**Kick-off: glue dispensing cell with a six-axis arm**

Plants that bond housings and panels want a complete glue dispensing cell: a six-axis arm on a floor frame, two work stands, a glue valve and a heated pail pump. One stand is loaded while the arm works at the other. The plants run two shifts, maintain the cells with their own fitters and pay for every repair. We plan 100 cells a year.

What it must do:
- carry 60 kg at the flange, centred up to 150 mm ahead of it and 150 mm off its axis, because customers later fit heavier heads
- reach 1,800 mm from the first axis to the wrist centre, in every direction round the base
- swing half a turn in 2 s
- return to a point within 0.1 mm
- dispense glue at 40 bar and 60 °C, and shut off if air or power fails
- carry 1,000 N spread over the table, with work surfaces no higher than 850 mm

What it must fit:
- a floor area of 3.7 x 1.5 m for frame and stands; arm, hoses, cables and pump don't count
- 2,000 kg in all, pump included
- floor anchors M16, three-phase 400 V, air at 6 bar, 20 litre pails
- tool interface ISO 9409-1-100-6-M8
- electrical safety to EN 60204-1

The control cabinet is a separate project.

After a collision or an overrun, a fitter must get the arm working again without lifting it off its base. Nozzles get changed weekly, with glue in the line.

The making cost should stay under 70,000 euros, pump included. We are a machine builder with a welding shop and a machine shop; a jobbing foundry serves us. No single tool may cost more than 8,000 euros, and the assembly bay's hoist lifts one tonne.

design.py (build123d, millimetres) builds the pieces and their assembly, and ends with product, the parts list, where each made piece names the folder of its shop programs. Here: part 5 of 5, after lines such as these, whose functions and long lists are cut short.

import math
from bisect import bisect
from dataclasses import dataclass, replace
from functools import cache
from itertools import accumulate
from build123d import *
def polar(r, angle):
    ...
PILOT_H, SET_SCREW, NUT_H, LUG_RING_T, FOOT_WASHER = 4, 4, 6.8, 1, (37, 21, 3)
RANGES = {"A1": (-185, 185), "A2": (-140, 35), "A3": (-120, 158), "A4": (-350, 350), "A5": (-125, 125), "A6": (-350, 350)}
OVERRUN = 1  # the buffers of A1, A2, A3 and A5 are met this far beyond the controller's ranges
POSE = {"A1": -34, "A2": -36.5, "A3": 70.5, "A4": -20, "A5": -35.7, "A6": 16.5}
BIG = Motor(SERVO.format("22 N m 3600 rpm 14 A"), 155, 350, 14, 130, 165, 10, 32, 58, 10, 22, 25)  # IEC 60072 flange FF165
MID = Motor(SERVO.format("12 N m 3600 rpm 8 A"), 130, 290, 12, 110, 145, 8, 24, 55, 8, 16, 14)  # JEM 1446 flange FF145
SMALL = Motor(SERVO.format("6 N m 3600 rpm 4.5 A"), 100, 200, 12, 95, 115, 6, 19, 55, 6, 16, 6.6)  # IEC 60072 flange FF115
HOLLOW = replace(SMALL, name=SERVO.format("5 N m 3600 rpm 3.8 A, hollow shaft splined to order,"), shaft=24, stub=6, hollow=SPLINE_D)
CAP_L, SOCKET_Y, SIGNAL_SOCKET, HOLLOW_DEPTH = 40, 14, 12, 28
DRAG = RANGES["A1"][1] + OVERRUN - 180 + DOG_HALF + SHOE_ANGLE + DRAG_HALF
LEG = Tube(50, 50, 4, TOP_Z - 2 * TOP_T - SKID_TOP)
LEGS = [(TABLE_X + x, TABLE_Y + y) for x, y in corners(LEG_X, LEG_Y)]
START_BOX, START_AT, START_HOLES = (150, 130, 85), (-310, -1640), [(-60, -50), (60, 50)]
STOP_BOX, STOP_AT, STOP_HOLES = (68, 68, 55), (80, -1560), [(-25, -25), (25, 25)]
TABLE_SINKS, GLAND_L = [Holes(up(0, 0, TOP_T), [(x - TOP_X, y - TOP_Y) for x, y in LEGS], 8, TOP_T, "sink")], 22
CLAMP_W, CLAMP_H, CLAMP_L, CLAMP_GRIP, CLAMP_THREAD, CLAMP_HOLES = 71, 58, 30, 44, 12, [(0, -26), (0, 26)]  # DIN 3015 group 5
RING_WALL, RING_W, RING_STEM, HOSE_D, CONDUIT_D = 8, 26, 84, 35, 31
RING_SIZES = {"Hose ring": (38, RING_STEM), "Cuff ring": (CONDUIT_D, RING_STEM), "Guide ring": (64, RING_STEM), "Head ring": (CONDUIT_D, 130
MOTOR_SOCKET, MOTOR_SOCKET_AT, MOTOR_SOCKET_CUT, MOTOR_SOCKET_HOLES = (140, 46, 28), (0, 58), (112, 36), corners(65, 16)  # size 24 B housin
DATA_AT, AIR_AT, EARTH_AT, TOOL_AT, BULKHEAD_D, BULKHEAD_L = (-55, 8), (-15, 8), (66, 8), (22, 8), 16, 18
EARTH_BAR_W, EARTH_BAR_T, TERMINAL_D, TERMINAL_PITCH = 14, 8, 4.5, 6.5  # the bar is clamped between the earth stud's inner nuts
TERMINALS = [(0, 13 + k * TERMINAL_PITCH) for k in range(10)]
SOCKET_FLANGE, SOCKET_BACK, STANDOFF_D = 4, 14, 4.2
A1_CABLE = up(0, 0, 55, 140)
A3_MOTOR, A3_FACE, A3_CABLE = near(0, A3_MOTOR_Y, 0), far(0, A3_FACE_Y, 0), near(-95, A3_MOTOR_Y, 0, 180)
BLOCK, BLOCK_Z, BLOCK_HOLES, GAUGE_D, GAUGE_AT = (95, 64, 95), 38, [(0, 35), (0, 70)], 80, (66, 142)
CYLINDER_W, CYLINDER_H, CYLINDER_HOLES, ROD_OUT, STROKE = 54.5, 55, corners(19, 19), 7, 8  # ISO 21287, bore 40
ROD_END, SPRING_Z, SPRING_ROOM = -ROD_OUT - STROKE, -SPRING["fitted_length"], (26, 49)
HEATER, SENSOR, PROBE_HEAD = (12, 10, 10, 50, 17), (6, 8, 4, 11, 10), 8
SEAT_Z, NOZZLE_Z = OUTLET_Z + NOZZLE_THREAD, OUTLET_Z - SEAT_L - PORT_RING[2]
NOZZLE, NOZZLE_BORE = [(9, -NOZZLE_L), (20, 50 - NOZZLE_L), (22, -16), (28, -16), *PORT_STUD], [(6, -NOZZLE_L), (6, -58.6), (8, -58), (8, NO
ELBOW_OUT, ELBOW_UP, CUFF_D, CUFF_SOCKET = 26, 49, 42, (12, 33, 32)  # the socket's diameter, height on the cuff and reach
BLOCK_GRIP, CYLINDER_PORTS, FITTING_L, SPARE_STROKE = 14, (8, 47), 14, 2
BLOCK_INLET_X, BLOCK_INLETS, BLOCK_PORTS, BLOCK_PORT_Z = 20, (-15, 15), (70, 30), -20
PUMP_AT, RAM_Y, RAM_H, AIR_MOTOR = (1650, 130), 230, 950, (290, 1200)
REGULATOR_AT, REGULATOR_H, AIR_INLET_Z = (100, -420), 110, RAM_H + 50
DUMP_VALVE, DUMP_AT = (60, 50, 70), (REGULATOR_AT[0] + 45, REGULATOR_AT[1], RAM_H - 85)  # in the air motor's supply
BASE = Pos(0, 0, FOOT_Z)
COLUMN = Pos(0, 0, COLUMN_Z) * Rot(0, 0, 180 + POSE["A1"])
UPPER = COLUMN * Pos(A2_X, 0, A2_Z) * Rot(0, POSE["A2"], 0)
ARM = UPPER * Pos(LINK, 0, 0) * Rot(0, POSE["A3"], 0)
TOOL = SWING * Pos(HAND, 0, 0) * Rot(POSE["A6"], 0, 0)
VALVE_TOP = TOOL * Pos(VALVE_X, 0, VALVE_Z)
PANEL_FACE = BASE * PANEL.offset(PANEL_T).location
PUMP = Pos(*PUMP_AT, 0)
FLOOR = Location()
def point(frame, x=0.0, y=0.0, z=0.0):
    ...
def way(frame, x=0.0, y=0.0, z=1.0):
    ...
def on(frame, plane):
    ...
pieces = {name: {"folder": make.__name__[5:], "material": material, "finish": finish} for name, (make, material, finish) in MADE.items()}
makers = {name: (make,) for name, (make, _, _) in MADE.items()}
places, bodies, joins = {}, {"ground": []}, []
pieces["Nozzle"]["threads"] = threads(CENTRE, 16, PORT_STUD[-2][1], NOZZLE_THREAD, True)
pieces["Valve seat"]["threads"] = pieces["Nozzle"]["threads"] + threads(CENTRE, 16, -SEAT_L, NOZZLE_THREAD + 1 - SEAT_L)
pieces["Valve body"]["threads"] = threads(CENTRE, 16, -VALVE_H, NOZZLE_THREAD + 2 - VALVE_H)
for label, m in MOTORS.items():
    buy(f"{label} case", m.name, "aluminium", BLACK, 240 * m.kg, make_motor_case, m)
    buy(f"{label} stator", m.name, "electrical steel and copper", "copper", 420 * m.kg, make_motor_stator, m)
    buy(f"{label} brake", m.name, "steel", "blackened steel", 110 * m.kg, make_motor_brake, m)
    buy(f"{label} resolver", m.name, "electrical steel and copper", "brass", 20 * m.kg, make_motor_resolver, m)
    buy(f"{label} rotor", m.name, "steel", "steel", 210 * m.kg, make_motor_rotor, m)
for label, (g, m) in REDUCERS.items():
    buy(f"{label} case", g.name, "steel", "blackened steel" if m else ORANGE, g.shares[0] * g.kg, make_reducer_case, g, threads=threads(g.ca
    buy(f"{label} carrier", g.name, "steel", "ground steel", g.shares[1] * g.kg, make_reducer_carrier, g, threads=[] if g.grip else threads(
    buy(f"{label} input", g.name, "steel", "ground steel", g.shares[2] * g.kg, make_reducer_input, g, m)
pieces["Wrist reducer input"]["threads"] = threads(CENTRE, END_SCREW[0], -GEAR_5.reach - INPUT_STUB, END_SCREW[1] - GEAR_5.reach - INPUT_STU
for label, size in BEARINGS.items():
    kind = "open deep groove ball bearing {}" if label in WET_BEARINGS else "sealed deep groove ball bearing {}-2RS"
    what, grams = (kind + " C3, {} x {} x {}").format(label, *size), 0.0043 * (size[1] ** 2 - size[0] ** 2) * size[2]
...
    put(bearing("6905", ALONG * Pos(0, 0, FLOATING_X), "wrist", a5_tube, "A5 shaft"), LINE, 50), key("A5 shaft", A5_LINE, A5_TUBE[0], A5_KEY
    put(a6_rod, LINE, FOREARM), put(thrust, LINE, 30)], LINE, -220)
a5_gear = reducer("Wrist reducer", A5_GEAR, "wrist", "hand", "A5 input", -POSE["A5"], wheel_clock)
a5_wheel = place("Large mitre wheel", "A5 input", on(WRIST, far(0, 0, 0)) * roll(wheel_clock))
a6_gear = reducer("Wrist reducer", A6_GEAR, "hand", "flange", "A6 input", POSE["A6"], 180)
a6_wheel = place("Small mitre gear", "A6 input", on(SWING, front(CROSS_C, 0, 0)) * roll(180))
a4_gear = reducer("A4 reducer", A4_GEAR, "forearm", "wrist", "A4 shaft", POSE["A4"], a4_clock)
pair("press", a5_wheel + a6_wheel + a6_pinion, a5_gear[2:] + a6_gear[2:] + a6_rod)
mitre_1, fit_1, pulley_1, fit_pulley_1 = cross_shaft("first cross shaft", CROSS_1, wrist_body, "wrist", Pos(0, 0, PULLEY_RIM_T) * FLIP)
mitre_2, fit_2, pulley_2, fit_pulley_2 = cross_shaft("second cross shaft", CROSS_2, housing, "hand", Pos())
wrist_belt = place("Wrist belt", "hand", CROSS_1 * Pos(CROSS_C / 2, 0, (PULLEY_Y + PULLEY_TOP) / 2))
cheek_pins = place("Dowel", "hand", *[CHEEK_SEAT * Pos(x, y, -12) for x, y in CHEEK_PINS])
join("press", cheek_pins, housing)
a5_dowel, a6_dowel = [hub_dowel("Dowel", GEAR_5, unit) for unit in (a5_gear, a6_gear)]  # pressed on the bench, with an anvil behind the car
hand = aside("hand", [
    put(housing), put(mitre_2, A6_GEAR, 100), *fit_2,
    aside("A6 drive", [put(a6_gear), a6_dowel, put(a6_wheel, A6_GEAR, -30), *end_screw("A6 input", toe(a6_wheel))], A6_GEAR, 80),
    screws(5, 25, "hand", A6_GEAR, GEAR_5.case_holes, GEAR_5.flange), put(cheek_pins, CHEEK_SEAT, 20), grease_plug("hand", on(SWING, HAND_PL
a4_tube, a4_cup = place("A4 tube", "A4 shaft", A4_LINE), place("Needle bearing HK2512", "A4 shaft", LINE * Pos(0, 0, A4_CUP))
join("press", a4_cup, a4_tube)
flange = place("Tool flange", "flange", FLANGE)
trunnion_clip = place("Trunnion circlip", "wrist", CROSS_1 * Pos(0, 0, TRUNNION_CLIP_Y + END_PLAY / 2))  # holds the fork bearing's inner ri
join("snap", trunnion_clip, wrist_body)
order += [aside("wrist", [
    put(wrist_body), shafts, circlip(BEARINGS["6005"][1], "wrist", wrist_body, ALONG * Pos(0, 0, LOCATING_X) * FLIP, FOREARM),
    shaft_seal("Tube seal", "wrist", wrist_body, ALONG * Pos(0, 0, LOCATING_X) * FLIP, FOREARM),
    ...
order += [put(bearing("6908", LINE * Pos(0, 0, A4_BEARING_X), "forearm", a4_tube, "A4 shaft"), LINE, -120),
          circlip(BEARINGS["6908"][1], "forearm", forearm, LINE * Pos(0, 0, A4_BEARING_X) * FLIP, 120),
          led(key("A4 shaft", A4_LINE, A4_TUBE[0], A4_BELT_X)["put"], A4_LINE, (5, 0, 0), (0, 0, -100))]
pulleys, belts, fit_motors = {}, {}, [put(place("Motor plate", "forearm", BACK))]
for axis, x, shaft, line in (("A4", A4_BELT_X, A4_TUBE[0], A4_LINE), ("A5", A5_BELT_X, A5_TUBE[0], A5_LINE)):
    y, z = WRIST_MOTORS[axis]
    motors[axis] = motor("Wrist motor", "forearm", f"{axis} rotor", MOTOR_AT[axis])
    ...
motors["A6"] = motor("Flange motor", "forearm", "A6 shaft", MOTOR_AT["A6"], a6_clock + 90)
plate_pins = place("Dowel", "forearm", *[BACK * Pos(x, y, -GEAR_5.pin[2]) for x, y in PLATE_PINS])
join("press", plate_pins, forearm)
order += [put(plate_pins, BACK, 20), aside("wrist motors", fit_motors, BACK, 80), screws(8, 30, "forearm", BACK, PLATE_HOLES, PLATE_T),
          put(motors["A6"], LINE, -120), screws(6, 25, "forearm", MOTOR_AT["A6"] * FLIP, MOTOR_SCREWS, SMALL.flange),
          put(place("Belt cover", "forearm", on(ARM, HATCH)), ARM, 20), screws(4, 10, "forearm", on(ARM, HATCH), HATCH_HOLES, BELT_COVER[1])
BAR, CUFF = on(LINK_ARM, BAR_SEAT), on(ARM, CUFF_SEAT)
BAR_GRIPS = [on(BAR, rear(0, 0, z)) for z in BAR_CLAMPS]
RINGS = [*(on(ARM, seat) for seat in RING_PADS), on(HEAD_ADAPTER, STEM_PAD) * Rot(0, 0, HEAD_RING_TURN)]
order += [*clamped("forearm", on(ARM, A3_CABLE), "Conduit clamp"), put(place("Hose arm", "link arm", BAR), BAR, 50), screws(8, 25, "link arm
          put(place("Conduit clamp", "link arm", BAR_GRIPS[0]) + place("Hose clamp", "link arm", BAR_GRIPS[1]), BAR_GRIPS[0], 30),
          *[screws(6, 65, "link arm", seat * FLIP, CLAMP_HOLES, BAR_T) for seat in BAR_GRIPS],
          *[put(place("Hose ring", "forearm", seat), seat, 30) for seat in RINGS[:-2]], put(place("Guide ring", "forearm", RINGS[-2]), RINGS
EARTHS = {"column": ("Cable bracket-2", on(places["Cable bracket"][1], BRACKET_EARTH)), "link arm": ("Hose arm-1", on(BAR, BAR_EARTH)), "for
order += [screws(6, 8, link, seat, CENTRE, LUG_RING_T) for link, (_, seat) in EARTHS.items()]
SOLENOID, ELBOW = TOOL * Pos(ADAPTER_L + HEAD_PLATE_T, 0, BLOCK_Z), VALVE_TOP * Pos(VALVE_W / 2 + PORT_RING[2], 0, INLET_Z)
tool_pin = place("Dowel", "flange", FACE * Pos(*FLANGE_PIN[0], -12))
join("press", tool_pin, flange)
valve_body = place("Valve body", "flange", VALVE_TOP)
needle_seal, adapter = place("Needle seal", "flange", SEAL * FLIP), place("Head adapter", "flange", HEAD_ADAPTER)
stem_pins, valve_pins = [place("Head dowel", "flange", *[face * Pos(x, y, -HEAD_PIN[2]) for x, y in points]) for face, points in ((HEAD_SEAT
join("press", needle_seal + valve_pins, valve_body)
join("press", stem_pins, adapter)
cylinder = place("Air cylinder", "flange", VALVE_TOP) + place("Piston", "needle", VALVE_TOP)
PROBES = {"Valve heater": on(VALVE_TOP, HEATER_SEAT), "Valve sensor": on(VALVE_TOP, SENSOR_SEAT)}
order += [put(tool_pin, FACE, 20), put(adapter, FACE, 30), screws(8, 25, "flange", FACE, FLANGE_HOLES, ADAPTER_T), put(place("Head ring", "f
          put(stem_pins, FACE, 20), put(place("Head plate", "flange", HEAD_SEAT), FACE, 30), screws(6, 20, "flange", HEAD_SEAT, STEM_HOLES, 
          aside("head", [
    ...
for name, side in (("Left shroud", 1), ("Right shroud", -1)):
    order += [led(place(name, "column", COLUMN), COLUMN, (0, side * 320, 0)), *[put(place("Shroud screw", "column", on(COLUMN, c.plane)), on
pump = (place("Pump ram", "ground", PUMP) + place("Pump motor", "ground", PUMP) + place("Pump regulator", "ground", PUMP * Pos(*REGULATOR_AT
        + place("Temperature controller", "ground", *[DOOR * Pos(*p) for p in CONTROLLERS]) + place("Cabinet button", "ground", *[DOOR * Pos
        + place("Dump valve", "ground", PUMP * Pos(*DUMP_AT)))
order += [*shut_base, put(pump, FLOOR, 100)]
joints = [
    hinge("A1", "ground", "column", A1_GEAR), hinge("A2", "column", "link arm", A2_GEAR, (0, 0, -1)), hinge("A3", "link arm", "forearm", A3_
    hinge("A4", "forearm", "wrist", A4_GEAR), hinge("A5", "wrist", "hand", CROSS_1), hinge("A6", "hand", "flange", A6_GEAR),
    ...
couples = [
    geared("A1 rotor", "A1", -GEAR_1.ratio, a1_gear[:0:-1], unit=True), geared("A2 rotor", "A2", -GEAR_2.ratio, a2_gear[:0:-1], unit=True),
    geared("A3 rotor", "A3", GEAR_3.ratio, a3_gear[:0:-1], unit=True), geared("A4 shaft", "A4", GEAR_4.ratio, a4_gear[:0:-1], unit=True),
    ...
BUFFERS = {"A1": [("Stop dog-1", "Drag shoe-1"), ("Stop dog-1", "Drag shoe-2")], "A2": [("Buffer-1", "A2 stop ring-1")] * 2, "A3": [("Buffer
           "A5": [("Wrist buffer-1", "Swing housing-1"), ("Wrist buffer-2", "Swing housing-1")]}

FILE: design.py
stops = [*[{"joint": axis, "at": end + side * OVERRUN - POSE[axis], "between": list(meet)} for axis in BUFFERS for side, end, meet in zip((-1, 1), RANGES[axis], BUFFERS[axis])],
         *[{"joint": "drag stop", "at": side * DRAG, "between": [shoe, "Drag plate-1"]} for side, shoe in ((-1, "Drag shoe-2"), (1, "Drag shoe-1"))],
         {"joint": "valve", "at": 0, "between": ["Valve needle-1", "Valve seat-1"]}, {"joint": "valve", "at": STROKE, "between": ["Piston-1", "Air cylinder-1"]}]
RATINGS = {"A1": (2800, 7000, 128), "A2": (3400, 8500, 115), "A3": (1550, 3900, 128), "A4": (260, 650, 260), "A5": (268, 670, 245), "A6": (220, 550, 322)}  # N m rated and peak, degrees a second
COUPLED = {"A5": {"with": "A4"}, "A6": {"with": "A4"}}  # A6's motor turns with A5 too
drives = [{"joint": axis, "by": [motors[axis][0], motors[axis][-1]], "rated": rated, "peak": peak, "speed": speed, "brake": True, **COUPLED.get(axis, {})} for axis, (rated, peak, speed) in RATINGS.items()]
drives += [{"joint": "valve", "by": cylinder, "rated": 685, "peak": 750, "speed": 100}]  # N at 6 bar, opening and shutting


# ================================================================ wiring
# The controller stands in its own cabinet; its cables plug into the panel on the base.
#   560 V link, from 3 x 400 V: six inverters feed the motors through the motor socket, each behind fuses of its own:
#     A1 and A2 14 A (16 A fuses, 4 mm2, 40 A contacts), A3 8 A (10 A, 2.5 mm2), A4 and A5 4.5 A and A6 3.8 A (6 A, 0.75 mm2).
#   24 V, 6 x 1 A, fused at 2 A each in the cabinet like the three below: the brakes, on a screened pair in each motor cable.
#   24 V, 0.15 A, from the cabinet's battery when the mains are off, so that no motor turn is lost: the resolver board, through the first data socket with its RS-485 pair.
#   24 V, 0.13 A: the glue valve's solenoid, from a controller output, through the second data socket. 6 bar air comes through the union beside it.
#   24 V, 0.2 A: the pump's dump valve, which vents the air motor when it is dead.
#   24 V, 2.5 A, fused at 4 A: the glue valve's heater. It and its Pt100 are the fourth zone of the pump's control box, and their cores run in the glue hose's jacket.
#   Earth: 16 mm2 from the cabinet to the stud on the panel, which carries the earth bar. The PE core of each motor cable, a wire each to column, link arm and forearm, and the motor socket's
#     first-make PE contact have a terminal each on the bar, so the arm is earthed however the plug sits (EN 60204-1). The seats of the lugs are masked from the paint.
#   Screens: those of the motor cables are clamped all round in the motors' plugs and behind the motor socket; those of the resolver cables reach the panel through the board's standoffs.
#   The stop button opens both channels of the cabinet's safety relay. This cuts the drives, drops the brakes, and cuts the solenoid, the dump valve and the pump's mains:
#     the glue valve shuts, the pump stops pushing and the heaters go off. Start and reset go to 24 V inputs.
def lead(frame, *points):
    return [point(frame, *p) for p in points]


def end(copy, by, frame, at, out, **ways):
    return {"on": copy, "by": by, "at": point(frame, *at), "out": way(frame, *out), **{word: way(frame, *v) for word, v in ways.items()}}


def grip(copy):
    name, number = copy.rsplit("-", 1)
    frame = places[name][int(number) - 1]
    return {"by": copy, "at": point(frame, 0, 0, RING_SIZES[name][1] if name in RING_SIZES else CLAMP_H / 2), "along": way(frame, 1, 0, 0)}


def covered(cover, *via):
    return {"via": list(via), "cover": cover}


INWARD, SLEEVE, CONDUIT, TOOL_CONDUIT, AIR_HOSE = (0, 0, -1), "sleeve", "conduit 32", "conduit 23", {"kind": "black PU hose 6x4", "d": 6}
# motor, plug, mm2, cable diameter, amps
FEEDS = {"A1": (BIG, "M23 6", 4, 13.6, 14), "A2": (BIG, "M23 6", 4, 13.6, 14), "A3": (MID, "M17 6", 2.5, 11.5, 8),
         "A4": (SMALL, "M17 6", 0.75, 8.3, 4.5), "A5": (SMALL, "M17 6", 0.75, 8.3, 4.5), "A6": (HOLLOW, "M17 6", 0.75, 8.3, 3.8)}
# net, pin on the board and colour, in the order of the motor's pins; each two are a twisted pair
SIGNALS = [("EXC{}", 4, "white"), ("EXCLO{}", 9, "brown"), ("SIN{}", 3, "green"), ("SINLO{}", 8, "yellow"), ("COS{}", 2, "grey"), ("COSLO{}", 7, "pink"), ("TEMP{}", 1, "blue"), ("GND", 6, "red")]
JACKET_ENDS, PE_CONTACT = (0, 49, -114), 46
arm_ends = {
    "power": end("Motor socket-1", "heavy-duty 46", PANEL_FACE, (*MOTOR_SOCKET_AT, -SOCKET_BACK), INWARD, row=(1, 0, 0)) | {"amps": 16},
    "jackets": {"by": "strip", "at": point(PANEL_FACE, *JACKET_ENDS), "along": way(PANEL_FACE, 0, *polar(1, 245))},
    "earth": end("Earth bar-1", "ferrule", EARTH_BAR, (0, (TERMINALS[0][1] + TERMINALS[-1][1]) / 2, -EARTH_BAR_T), INWARD, row=(0, 1, 0)) | {"pitch": TERMINAL_PITCH},
    **{f"{link} earth": end(copy, "ring M6", seat, (0, 0, 0), (1, 0, 0), row=(0, 0, 1)) for link, (copy, seat) in EARTHS.items()},
    "air": end("Air union-1", "fitting", PANEL_FACE, (*AIR_AT, -SOCKET_BACK), INWARD),
    "tool": end("Data socket-2", "M12 4", PANEL_FACE, (*TOOL_AT, -SOCKET_BACK), INWARD) | {"keyed": "B coding"},
    "valve air": end("Solenoid block-1", "fitting", SOLENOID, (BLOCK_INLET_X, BLOCK_INLETS[0], BLOCK[2] / 2 + FITTING_L), (0, 0, 1)),
    "solenoid": end("Solenoid block-1", "M8 3", SOLENOID, (BLOCK_INLET_X, BLOCK_INLETS[1], BLOCK[2] / 2 + FITTING_L), (0, 0, 1), exit=(-0.6, 0.8, 0)),
}
arm_cables = [AIR_HOSE | {"from": "air", "to": "valve air"},
              {"kind": "2x0.34 robot cable", "d": 4.6, "from": "tool", "to": "solenoid", "cores": [["VALVE", "4", "1", "brown", 0.13], ["VALVE 0V", "3", "3", "blue", 0.13]]}]
arm_wires = [["PE", f"power.{PE_CONTACT}", f"earth.{len(TERMINALS)}", "4 mm2 green-yellow flex"],
             *[["PE", f"earth.{terminal}", f"{link} earth.1", "4 mm2 green-yellow flex"] for terminal, link in enumerate(EARTHS, len(FEEDS) + 1)]]

for k, (axis, (m, plug, size, d, amps)) in enumerate(FEEDS.items(), 1):
    for name, by, side in ((axis, plug, 1), (f"{axis} resolver", "M12 12", -1)):
        angled = {} if axis == "A4" else {"exit": (0, 0, 1)}
        arm_ends[name] = end(motors[axis][0], by, MOTOR_AT[axis], (m.side / 2, side * SOCKET_Y, CAP_L / 2 - m.length), (1, 0, 0), **angled) | {"keyed": "numbered sleeve"}
    arm_ends[f"J{k}"] = {"board": "Resolver board-1", "ref": f"J{k}", "keyed": "numbered sleeve"}
    # net, pin on the motor, size, colour, amps
    power = [("U", 1, size, "brown", amps), ("V", 2, size, "black", amps), ("W", 6, size, "grey", amps), ("BRAKE", 4, 0.5, "red", 1), ("BRAKE 0V", 5, 0.5, "blue", 1), ("PE", 3, size, "green-yellow", 0)]
    cores = [[f"{axis} {net}", str(6 * k - 6 + pin), str(pin), f"{colour} {mm2} mm2", load] for net, pin, mm2, colour, load in power]
    contacts = [*(f"power.{5 * k - 4 + n}" for n in range(5)), f"earth.{k}"]
    arm_wires += [[net, contact, f"jackets.{core}", f"{kind} flex 600 V", load] for (net, core, _, kind, load), contact in zip(cores, contacts)]
    signals = [[net.format(k), str(at), str(pin), colour, 0.02] for pin, (net, at, colour) in enumerate(SIGNALS, 1)]
    arm_cables += [
        {"kind": f"6x{size} screened robot cable 600 V", "d": d, "from": "jackets", "to": axis, "cores": cores},
        {"kind": "8x0.14 screened twisted-pair robot cable", "d": 5.6, "from": f"J{k}", "to": f"{axis} resolver", "cores": [*signals, ["SCREEN", "5", "9", "black", 0]]}]
arm_holds = {"foot": grip("Cable clamp-1"), "well": grip("Cable clamp-2"), "drum": grip("Drum clamp-1"), "shoulder": grip("Conduit clamp-1"), "link": grip("Conduit clamp-3"), "elbow": grip("Conduit clamp-2"),
             "cuff": grip("Cuff ring-1"), "head": grip("Head ring-1")}
# where each motor's two cables leave the trunk, their lengths, and their way
TAILS = {"A1": ("well", (162, 171), []), "A2": ("drum", (600, 605), lead(COLUMN, (280, 140, 100), (410, 110, 170), (470, 170, 280))),
         "A3": ("elbow", (325, 330), lead(ARM, (-80, 55, -20), (-30, 50, -85), (0, 120, -110))), "A4": ("elbow", (310, 325), lead(ARM, (-97, 30, 15), (-127, -35, 52), (-160, -60, 100))),
         "A5": ("elbow", (255, 305), lead(ARM, (-88, 68, 40), (-90, 65, 115))), "A6": ("elbow", (185, 220), lead(ARM, (-88, 50, 15), (-95, 5, 50)))}
FAN = {"air": 225, "tool": 200, "J1": 210, "J2": 205, "J3": 200, "J4": 200, "J5": 205, "J6": 210}
arm_runs = [
    ["power", 42, "jackets"], ["earth", 125, "jackets"], covered(SLEEVE, "jackets", 154, "foot"), *[[name, length, *lead(BASE, (110, 0, 320)), "foot"] for name, length in FAN.items()],
    # A turn round the base's floor winds and unwinds with A1, and the rise along the axis twists; the well clamp is shut with A1 at 0.
    covered(SLEEVE, "foot", 1500, *lead(BASE, (70, -30, 150), (10, -140, 70), (-110, -90, 50), (-140, 30, 55), (-70, 90, 110), (-25, 30, 220), (-10, 0, 330)), "well"),
    covered(SLEEVE, "well", 910, *lead(COLUMN, (-45, 10, 370), (-150, 45, 380), (-240, 95, 290), (-205, 168, 195), (-120, 236, 135), (0, 266, 118)), "drum", 325, *lead(COLUMN, (225, 160, 130), (280, 150, 200)), "shoulder"),
    covered(CONDUIT, "shoulder", 810, *lead(UPPER, (-90, 380, -75), (50, 425, -110), (190, 330, -140), (290, 190, -128)), "link"),
    covered(CONDUIT, "link", 1270, *lead(UPPER, (520, 190, -35), (620, 330, 30), (735, 385, 75), (810, 285, 90)), "elbow"),
    *[[start, length, *points, name] for axis, (start, lengths, points) in TAILS.items() for name, length in zip((axis, f"{axis} resolver"), lengths)],
    covered(SLEEVE, "elbow", 250, *lead(ARM, (-95, 45, -20), (-65, 5, -80)), "cuff"),
    covered(TOOL_CONDUIT, "cuff", 2130, *lead(ARM, (100, 25, -85), (160, 120, -30), (170, 215, 80), (245, 185, 165), (345, 154, 160),  # the reserve, which slides through the guide ring
                                              (465, 230, 65), (630, 340, -70), (790, 420, -140), (935, 440, -110), (1010, 400, 5), (1030, 320, 145), (990, 220, 270)), "head"),
    ["well", 220, *lead(on(COLUMN, A1_CABLE), (22, 28, 258), (48, 60, 175)), "column earth"],
    ["link", 148, *lead(BAR, (0, 50, 335), (26, 40, 292)), "link arm earth"],
    ["elbow", 160, *lead(on(ARM, A3_CABLE), (12, 45, 175), (44, 56, 135)), "forearm earth"],
    ["head", 310, *lead(TOOL, (170, 115, 110), (175, 45, 175), (162, -8, 145)), "valve air"], ["head", 200, *lead(TOOL, (160, 120, 100), (135, 85, 120)), "solenoid"],
]


def air_line(name, x, z, length):
    ends = {"valve": end("Solenoid block-1", "fitting", SOLENOID, (x, BLOCK[1] / 2 + FITTING_L, BLOCK_PORT_Z), (0, 1, 0)),
            "cylinder": end("Air cylinder-1", "fitting", VALVE_TOP, (0, CYLINDER_W / 2 + FITTING_L, z), (0, 1, 0))}
    return {"name": name, "ends": ends, "runs": [["valve", length, "cylinder"]], "cables": [AIR_HOSE | {"from": "valve", "to": "cylinder"}]}


def floor_line(name, plug, kind, d, length, y):
    """A cable from the panel, over the skid's edge and on to the cabinet."""
    return {"name": name, "ends": {"panel": plug, "cabinet": {"by": "open", "at": [1150 - y, y + 1000, d / 2], "out": [0, -1, 0]}},
            "runs": [["panel", length, [520, y, 400], [680, y + 40, 60], [1000, y + 250, d / 2], "cabinet"]], "cables": [{"kind": kind, "d": d, "from": "panel", "to": "cabinet"}]}


def button_line(name, frame, size, nets, offset, lengths, *over):
    """A button box's cable drops over the table's edge, is taped down a leg and goes on over the floor to the cabinet."""
    x, y = LEGS[2][0] + offset, LEGS[2][1] - LEG.w / 2 - 3
    ends = {"box": end(f"{name}-1", "lead", frame, (-size[0] / 2 - GLAND_L, 0, size[2] / 2), (-1, 0, 0)), "cabinet": {"by": "open", "at": [560, y - 120 + offset, 3], "out": [-1, 0, 0]}}
    holds = {label: {"by": "tape", "on": legs[2], "at": [x, y, z], "along": [0, 0, 1]} for label, z in (("high", 480), ("low", 200))}
    cores = [[net, str(pin), str(pin), colour, 0.1] for pin, (net, colour) in enumerate(zip(nets, ("brown", "white", "blue", "black")), 1)]
    return {"name": name, "ends": ends, "holds": holds, "runs": [["box", lengths[0], *map(list, over), "high", 282, "low", lengths[1], [x + 60, y - 70, 10], "cabinet"]],
            "cables": [{"kind": "4x0.5 control cable", "d": 5.8, "from": "box", "to": "cabinet", "cores": cores}]}


harnesses = [
    {"name": "Arm", "after": "Solenoid block-1", "ends": arm_ends, "holds": arm_holds, "runs": arm_runs, "cables": arm_cables, "wires": arm_wires},
    {"name": "Data", "after": "Resolver board-1", "ends": {"J7": {"board": "Resolver board-1", "ref": "J7"}, "socket": end("Data socket-1", "M12 4", PANEL_FACE, (*DATA_AT, -SOCKET_BACK), INWARD) | {"keyed": "A coding"}},
     "runs": [covered("twisted", "socket", 170, "J7")],
     "wires": [[net, f"J7.{pin}", f"socket.{to}", f"AWG22 {colour}", amps] for net, pin, to, colour, amps in (("+24V", 1, 1, "brown", 0.15), ("GND", 2, 3, "blue", 0.15), ("A", 3, 2, "white", 0.05), ("B", 4, 4, "black", 0.05))]},
    floor_line("Motor cable", end("Motor socket-1", "heavy-duty 46", PANEL_FACE, (*MOTOR_SOCKET_AT, MOTOR_SOCKET[2]), (0, 0, 1), row=(1, 0, 0)) | {"amps": 16}, "ready-made motor cable", 26, 1780, -60),
    floor_line("Data cable", end("Data socket-1", "M12 4", PANEL_FACE, (*DATA_AT, BULKHEAD_L), (0, 0, 1)) | {"keyed": "A coding"}, "ready-made screened data cable", 7, 1770, -130),
    floor_line("Valve cable", end("Data socket-2", "M12 4", PANEL_FACE, (*TOOL_AT, BULKHEAD_L), (0, 0, 1)) | {"keyed": "B coding"}, "ready-made M12 cable", 5, 1740, 30),
    floor_line("Air supply", end("Air union-1", "fitting", PANEL_FACE, (*AIR_AT, BULKHEAD_L), (0, 0, 1)), AIR_HOSE["kind"], AIR_HOSE["d"], 1740, -5),
    floor_line("Earth bond", end("Earth stud-1", "ring M8", PANEL_FACE, (*EARTH_AT, NUT_H), (0, -0.87, 0.5), row=(0, 0, 1)), None, 7, 1680, 70) | {"cables": [], "wires": [["PE", "panel.1", "cabinet.1", "16 mm2 green-yellow"]]},
    air_line("Open air", BLOCK_PORTS[0], CYLINDER_PORTS[0], 180), air_line("Shut air", BLOCK_PORTS[1], CYLINDER_PORTS[1], 145),
    {"name": "Heater", "ends": {"cuff": end("Inlet elbow-1", "M12 4", ELBOW, (ELBOW_OUT, -CUFF_SOCKET[2], CUFF_SOCKET[1]), (0, -1, 0)),
                                **{name: end(f"{name}-1", "lead", seat, (0, 0, PROBE_HEAD), (0, 0, 1)) for name, seat in PROBES.items()}},
     "runs": [["cuff", 135, "Valve heater"], ["cuff", 120, "Valve sensor"]],
     "cables": [{"kind": f"2x{size} silicone cable", "d": d, "from": "cuff", "to": name, "cores": [[f"{net} {pin}", str(first + pin), str(pin), colour, amps] for pin, colour in enumerate(("red", "white"), 1)]}
                for name, net, first, size, d, amps in (("Valve heater", "HEATER", 0, 0.5, 4.4, 2.5), ("Valve sensor", "PT100", 2, 0.14, 3, 0.01))]},
    {"name": "Pump air", "ends": {"regulator": end("Pump regulator-1", "fitting", PUMP, (*REGULATOR_AT, RAM_H + REGULATOR_H), (0, 0, 1)),
                                  "motor": end("Pump motor-1", "fitting", PUMP, (0, -AIR_MOTOR[0] / 2, AIR_INLET_Z), (0, -1, 0))},
     "runs": [["regulator", 450, "motor"]], "cables": [{"kind": "black rubber hose 19x13", "d": 19, "from": "regulator", "to": "motor"}]},
    {"name": "Pump stop", "ends": {"valve": end("Dump valve-1", "M12 4", PUMP * Pos(*DUMP_AT), (DUMP_VALVE[0] / 2, 0, -DUMP_VALVE[2] / 2 - FITTING_L), (0, 0, -1)),
                                   "cabinet": {"by": "open", "at": point(PUMP, 520, -200, 2.5), "out": [0, -1, 0]}},
     "runs": [["valve", 1180, *lead(PUMP, (200, -420, 120), (380, -400, 3)), "cabinet"]],
     "cables": [{"kind": "2x0.5 control cable", "d": 5, "from": "valve", "to": "cabinet", "cores": [["DUMP", "4", "1", "brown", 0.2], ["DUMP 0V", "3", "2", "blue", 0.2]]}]},
    button_line("Start box", START, START_BOX, ("START 24V", "START", "RESET 24V", "RESET"), -10, (480, 1060), (-460, -1630, 760), (-390, -1580, 620)),
    button_line("Emergency stop", STOP, STOP_BOX, ("STOP A OUT", "STOP A IN", "STOP B OUT", "STOP B IN"), 10, (860, 1030), (-200, -1545, 776), (-390, -1535, 776), (-435, -1545, 720), (-350, -1575, 600)),
]

# The heated DN10 glue hose runs from the pump over the skid and up the arm; at 40 bar it brings about 6 ml/s of warm glue.
# RANGES are the bare arm's. With this hose on, the cell's software limits are set to 120 degrees each way on A1, and to 60 each way on A4 and A6.
# Just past them the cabinet's safety controller must cut drives and pump.
hoses = [{"d": HOSE_D, "finish": "black rubber", "through": [[body, point(frame, *at), way(frame, *Vector(along).normalized())] for body, frame, at, along in (
    ("ground", PUMP, (-50, 0, 600), (-1, 0, 0)), ("ground", FLOOR, (1330, -60, 250), (-0.4, -0.4, -0.8)), ("ground", FLOOR, (950, -330, 20), (-1, -0.4, 0)),
    ("ground", FLOOR, (500, -450, 130), (-1, -0.1, 0)), ("ground", FLOOR, (-256, -560, 132), (-1, -0.05, 0)), ("ground", FLOOR, (-566, -520, 132), (-1, 0.4, 0)),
    ("ground", FLOOR, (-914, -260, 200), (-0.65, 0.6, 0.45)), ("ground", COLUMN, (901, 520, -177), (0, -0.35, 0.93)), ("column", COLUMN, (775, 330, 270), (-0.45, -0.35, 0.8)),
    ("link arm", BAR_GRIPS[1], (0, 0, CLAMP_H / 2), (-1, 0, 0)), ("link arm", UPPER, (735, 270, 80), (1, 0, 0.15)),
    ("forearm", RINGS[2], (0, 0, RING_STEM), (1, 0, 0)), ("forearm", RINGS[0], (0, 0, RING_STEM), (1, 0, 0)),
    ("flange", TOOL, (-190, 0, 290), (1, 0, 0)), ("flange", TOOL, (190, -20, 326), (1, 0, 0)), ("flange", TOOL, (405, 0, 195), (0, 0, -1)),
    ("flange", TOOL, (290, 0, 30), (-0.55, 0, -0.8)), ("flange", ELBOW, (ELBOW_OUT, 0, ELBOW_UP), (0, 0, -1)))]}]


def move(seconds, *angles):
    return {"move": {axis: round(angle - POSE[axis], 1) for axis, angle in zip(POSE, angles)}, "seconds": seconds}


show = [
    move(1.8, 79.1, -75.5, 139.4, -12.1, -64.4, 5.3), move(0.5, 79.1, -58.2, 140.3, -11, -82.3, 1.5), {"move": {"valve": STROKE}, "seconds": 0.1},
    move(0.5, 92.8, -58.7, 141.6, 2.8, -83, -0.3), move(0.5, 106.2, -57.5, 138.5, 16.4, -81.4, -2.5), move(0.5, 109.6, -61.8, 151.7, 19.6, -89.9, 0),
    move(0.5, 93.4, -62.7, 155.3, 3.4, -92.6, 0.2), move(0.5, 76.7, -62.3, 153.8, -13.3, -91.4, -0.3), move(0.5, 79.1, -58.2, 140.3, -11, -82.3, 1.5),
    {"move": {"valve": 0}, "seconds": 0.1}, move(0.7, 70, -80, 125, -25, -48, 18),
]

if __name__ == "__main__":
    def copies(name):
        make, *sizes = makers[name]
        piece = make(*sizes)
        return [frame * piece for frame in places[name]]

    assembly = Compound(children=[
        *copies("Skid rail"),  # Skid rail
        *copies("Skid end"),  # Skid end
        *copies("Cross member"),  # Cross member
        *copies("Anchor pad"),  # Anchor pad
        *copies("Deck plate"),  # Deck plate
        *copies("Robot plate"),  # Robot plate
        *copies("Table leg"),  # Table leg
        *copies("Leg cap"),  # Leg cap
        *copies("Long table rail"),  # Long table rail
        *copies("Short table rail"),  # Short table rail
        *copies("Sleeper"),  # Sleeper
        *copies("Sleeper plate"),  # Sleeper plate
        *copies("Stand post"),  # Stand post
        *copies("Long brace"),  # Long brace
        *copies("Short brace"),  # Short brace
        *copies("Stand side rail"),  # Stand side rail
        *copies("Stand cross rail"),  # Stand cross rail
        *copies("Locating pin"),  # Locating pin
        *copies("Tube plug"),  # Tube plug
        *copies("Lock nut"),  # Lock nut
        *copies("Table plate"),  # Table plate
        *copies("Table screw"),  # Table screw
        *copies("Start box"),  # Start box
        *copies("Emergency stop"),  # Emergency stop
        *copies("Stop button"),  # Stop button
        *copies("Screw M4x16"),  # Screw M4x16
        *copies("Foot dowel"),  # Foot dowel
        *copies("Flattened dowel"),  # Flattened dowel
        *copies("Base"),  # Base
        *copies("Foot washer"),  # Foot washer
        *copies("Screw M20x65"),  # Screw M20x65
        *copies("Cable bracket"),  # Cable bracket
        *copies("Cable clamp"),  # Cable clamp
        *copies("Screw M6x60"),  # Screw M6x60
        *copies("Screw M8x20"),  # Screw M8x20
        *copies("Connector panel"),  # Connector panel
        *copies("Standoff"),  # Standoff
        *copies("Motor socket"),  # Motor socket
        *copies("Screw M4x10"),  # Screw M4x10
        *copies("Data socket"),  # Data socket
        *copies("Air union"),  # Air union
        *copies("Earth stud"),  # Earth stud
        *copies("Earth bar"),  # Earth bar
        *copies("Nut"),  # Nut
        *copies("Resolver board"),  # Resolver board
        *copies("Screw M3x8"),  # Screw M3x8
        *copies("Screw M6x16"),  # Screw M6x16
        *copies("A1 reducer case"),  # A1 reducer case
        *copies("A1 reducer carrier"),  # A1 reducer carrier
        *copies("A1 reducer input"),  # A1 reducer input
        *copies("Column"),  # Column
        *copies("Drag plate"),  # Drag plate
        *copies("Drag buffer"),  # Drag buffer
        *copies("Drag shoe"),  # Drag shoe
        *copies("Drag keeper"),  # Drag keeper
        *copies("Keeper screw"),  # Keeper screw
        *copies("Pull dowel"),  # Pull dowel
        *copies("Stop dog"),  # Stop dog
        *copies("Screw M12x70"),  # Screw M12x70
        *copies("Left shroud"),  # Left shroud
        *copies("Right shroud"),  # Right shroud
        *copies("Shroud screw"),  # Shroud screw
        *copies("Screw M6x20"),  # Screw M6x20
        *copies("Stop pin"),  # Stop pin
        *copies("Buffer"),  # Buffer
        *copies("Screw M12x45"),  # Screw M12x45
        *copies("Screw M12x80"),  # Screw M12x80
        *copies("Screw M12x55"),  # Screw M12x55
        *copies("Main motor case"),  # Main motor case
        *copies("Main motor stator"),  # Main motor stator
        *copies("Main motor brake"),  # Main motor brake
        *copies("Main motor resolver"),  # Main motor resolver
        *copies("Main motor rotor"),  # Main motor rotor
        *copies("Screw M10x30"),  # Screw M10x30
        *copies("A2 reducer case"),  # A2 reducer case
        *copies("A2 reducer carrier"),  # A2 reducer carrier
        *copies("A2 reducer input"),  # A2 reducer input
        *copies("Link arm"),  # Link arm
        *copies("Drum clamp"),  # Drum clamp
        *copies("A2 stop ring"),  # A2 stop ring
        *copies("Screw M10x70"),  # Screw M10x70
        *copies("Hub dowel"),  # Hub dowel
        *copies("Conduit clamp"),  # Conduit clamp
        *copies("Forearm"),  # Forearm
        *copies("A3 reducer case"),  # A3 reducer case
        *copies("A3 reducer carrier"),  # A3 reducer carrier
        *copies("A3 reducer input"),  # A3 reducer input
        *copies("Elbow motor case"),  # Elbow motor case
        *copies("Elbow motor stator"),  # Elbow motor stator
        *copies("Elbow motor brake"),  # Elbow motor brake
        *copies("Elbow motor resolver"),  # Elbow motor resolver
        *copies("Elbow motor rotor"),  # Elbow motor rotor
        *copies("A3 stop ring"),  # A3 stop ring
        *copies("Screw M8x65"),  # Screw M8x65
        *copies("Screw M8x25"),  # Screw M8x25
        *copies("Shoulder cover"),  # Shoulder cover
        *copies("Screw M5x16"),  # Screw M5x16
        *copies("Elbow cover"),  # Elbow cover
        *copies("Wrist body"),  # Wrist body
        *copies("Swing housing"),  # Swing housing
        *copies("A5 tube"),  # A5 tube
        *copies("A6 rod"),  # A6 rod
        *copies("Large mitre pinion"),  # Large mitre pinion
        *copies("Small mitre gear"),  # Small mitre gear
        *copies("Needle bearing HK1210"),  # Needle bearing HK1210
        *copies("Needle bearing HK1214-RS"),  # Needle bearing HK1214-RS
        *copies("Steady bush"),  # Steady bush
        *copies("Bush pin"),  # Bush pin
        *copies("Thrust bearing seat ring"),  # Thrust bearing seat ring
        *copies("Thrust bearing shaft ring"),  # Thrust bearing shaft ring
        *copies("Shaft collar"),  # Shaft collar
        *copies("Shaft circlip"),  # Shaft circlip
        *copies("Bearing 6005 outer ring"),  # Bearing 6005 outer ring
        *copies("Bearing 6005 inner ring"),  # Bearing 6005 inner ring
        *copies("Bearing 6905 outer ring"),  # Bearing 6905 outer ring
        *copies("Bearing 6905 inner ring"),  # Bearing 6905 inner ring
        *copies("Key"),  # Key
        *copies("Wrist reducer case"),  # Wrist reducer case
        *copies("Wrist reducer carrier"),  # Wrist reducer carrier
        *copies("Wrist reducer input"),  # Wrist reducer input
        *copies("Large mitre wheel"),  # Large mitre wheel
        *copies("A4 reducer case"),  # A4 reducer case
        *copies("A4 reducer carrier"),  # A4 reducer carrier
        *copies("A4 reducer input"),  # A4 reducer input
        *copies("Cross shaft"),  # Cross shaft
        *copies("Wrist pulley"),  # Wrist pulley
        *copies("Bearing 6002 outer ring"),  # Bearing 6002 outer ring
        *copies("Bearing 6002 inner ring"),  # Bearing 6002 inner ring
        *copies("Bearing 6202 outer ring"),  # Bearing 6202 outer ring
        *copies("Bearing 6202 inner ring"),  # Bearing 6202 inner ring
        *copies("Circlip 35"),  # Circlip 35
        *copies("Cross shaft seal"),  # Cross shaft seal
        *copies("Tube seal"),  # Tube seal
        *copies("End washer"),  # End washer
        *copies("Wrist belt"),  # Wrist belt
        *copies("Dowel"),  # Dowel
        *copies("Screw M5x25"),  # Screw M5x25
        *copies("Grease plug"),  # Grease plug
        *copies("A4 tube"),  # A4 tube
        *copies("Needle bearing HK2512"),  # Needle bearing HK2512
        *copies("Tool flange"),  # Tool flange
        *copies("Trunnion circlip"),  # Trunnion circlip
        *copies("Circlip 47"),  # Circlip 47
        *copies("Set screw"),  # Set screw

        *copies("Thrust washer"),  # Thrust washer
        *copies("Wrist buffer"),  # Wrist buffer
        *copies("Screw M8x40"),  # Screw M8x40
        *copies("Bearing 6910 outer ring"),  # Bearing 6910 outer ring
        *copies("Bearing 6910 inner ring"),  # Bearing 6910 inner ring
        *copies("Drive cheek"),  # Drive cheek
        *copies("Tensioner hub"),  # Tensioner hub
        *copies("Tensioner roller"),  # Tensioner roller
        *copies("Screw M5x30"),  # Screw M5x30
        *copies("Gear cover"),  # Gear cover
        *copies("Screw M5x20"),  # Screw M5x20
        *copies("Screw M6x55"),  # Screw M6x55
        *copies("Bearing 6908 outer ring"),  # Bearing 6908 outer ring
        *copies("Bearing 6908 inner ring"),  # Bearing 6908 inner ring
        *copies("Circlip 62"),  # Circlip 62
        *copies("Motor plate"),  # Motor plate
        *copies("Wrist motor case"),  # Wrist motor case
        *copies("Wrist motor stator"),  # Wrist motor stator
        *copies("Wrist motor brake"),  # Wrist motor brake
        *copies("Wrist motor resolver"),  # Wrist motor resolver
        *copies("Wrist motor rotor"),  # Wrist motor rotor
        *copies("Motor pulley"),  # Motor pulley
        *copies("A4 pulley"),  # A4 pulley
        *copies("Toothed belt"),  # Toothed belt
        *copies("Motor nut"),  # Motor nut
        *copies("Screw M6x25"),  # Screw M6x25
        *copies("A5 pulley"),  # A5 pulley
        *copies("Flange motor case"),  # Flange motor case
        *copies("Flange motor stator"),  # Flange motor stator
        *copies("Flange motor brake"),  # Flange motor brake
        *copies("Flange motor resolver"),  # Flange motor resolver
        *copies("Flange motor rotor"),  # Flange motor rotor
        *copies("Screw M8x30"),  # Screw M8x30
        *copies("Belt cover"),  # Belt cover
        *copies("Hose arm"),  # Hose arm
        *copies("Hose clamp"),  # Hose clamp
        *copies("Screw M6x65"),  # Screw M6x65
        *copies("Hose ring"),  # Hose ring
        *copies("Guide ring"),  # Guide ring
        *copies("Cuff ring"),  # Cuff ring
        *copies("Screw M6x8"),  # Screw M6x8
        *copies("Valve body"),  # Valve body
        *copies("Needle seal"),  # Needle seal
        *copies("Head adapter"),  # Head adapter
        *copies("Head dowel"),  # Head dowel
        *copies("Air cylinder"),  # Air cylinder
        *copies("Piston"),  # Piston
        *copies("Head ring"),  # Head ring
        *copies("Head plate"),  # Head plate
        *copies("Valve gland"),  # Valve gland
        *copies("Circlip 22"),  # Circlip 22
        *copies("Port ring"),  # Port ring
        *copies("Valve seat"),  # Valve seat
        *copies("Nozzle"),  # Nozzle
        *copies("Inlet elbow"),  # Inlet elbow
        *copies("Valve spring"),  # Valve spring
        *copies("Valve needle"),  # Valve needle
        *copies("Screw M5x65"),  # Screw M5x65
        *copies("Valve heater"),  # Valve heater
        *copies("Valve sensor"),  # Valve sensor
        *copies("Valve insulator"),  # Valve insulator
        *copies("Screw M6x30"),  # Screw M6x30
        *copies("Solenoid block"),  # Solenoid block
        *copies("Pump ram"),  # Pump ram
        *copies("Pump motor"),  # Pump motor
        *copies("Pump regulator"),  # Pump regulator
        *copies("Pump cabinet"),  # Pump cabinet
        *copies("Temperature controller"),  # Temperature controller
        *copies("Cabinet button"),  # Cabinet button
        *copies("Dump valve"),  # Dump valve
    ])

    product = {
        "name": "Glue dispensing cell with a six-axis arm",
        "yearly": 100,
        "pieces": pieces,
        "bodies": bodies,
        "joins": joins,
        "tolerances": tolerances,
        "joints": joints,
        "couples": couples,
        "stops": stops,
        "followers": [{"joint": "drag stop", "between": [shoe, dog], "pushed": True} for dog, shoe in BUFFERS["A1"]],
        "springs": [{"copy": "Valve spring-1", "from": ["flange", point(VALVE_TOP)], "to": ["needle", point(VALVE_TOP, 0, 0, SPRING_Z)]}],
        "drives": drives,
        "tools": [{"on": "Tool flange-1", "at": point(TOOL), "payload_kg": 60}],
        "harnesses": harnesses,
        "cables": hoses,
        "order": benches + order,
        "show": show,
        "carries": [{"on": ["Table plate-1"], "newtons": 1000}],
        "beside": pump,  # a free-standing unit, whose own air and mains leads are left out
        # The skid stands free. For full speed the site sets eight M16 anchors through its pads, and fences the cell
        # arm 665 kg; estimates for the rest: head 5 kg, skid and stands 850 kg, pump 180 kg
        "spec": {"grams": 1700000, "volts": 400, "hot": {"Valve heater-1": 60}, "mates": [["Tool flange-1", "PCD 100"]],
                 "flows": [{"of": "glue", "bar": 40, "in": point(ELBOW, ELBOW_OUT, 0, ELBOW_UP - 2), "out": point(VALVE_TOP, 0, 0, NOZZLE_Z + NOZZLE[0][1] + 2), "open": {"valve": STROKE}, "shut": {"valve": 0}}]},
    }
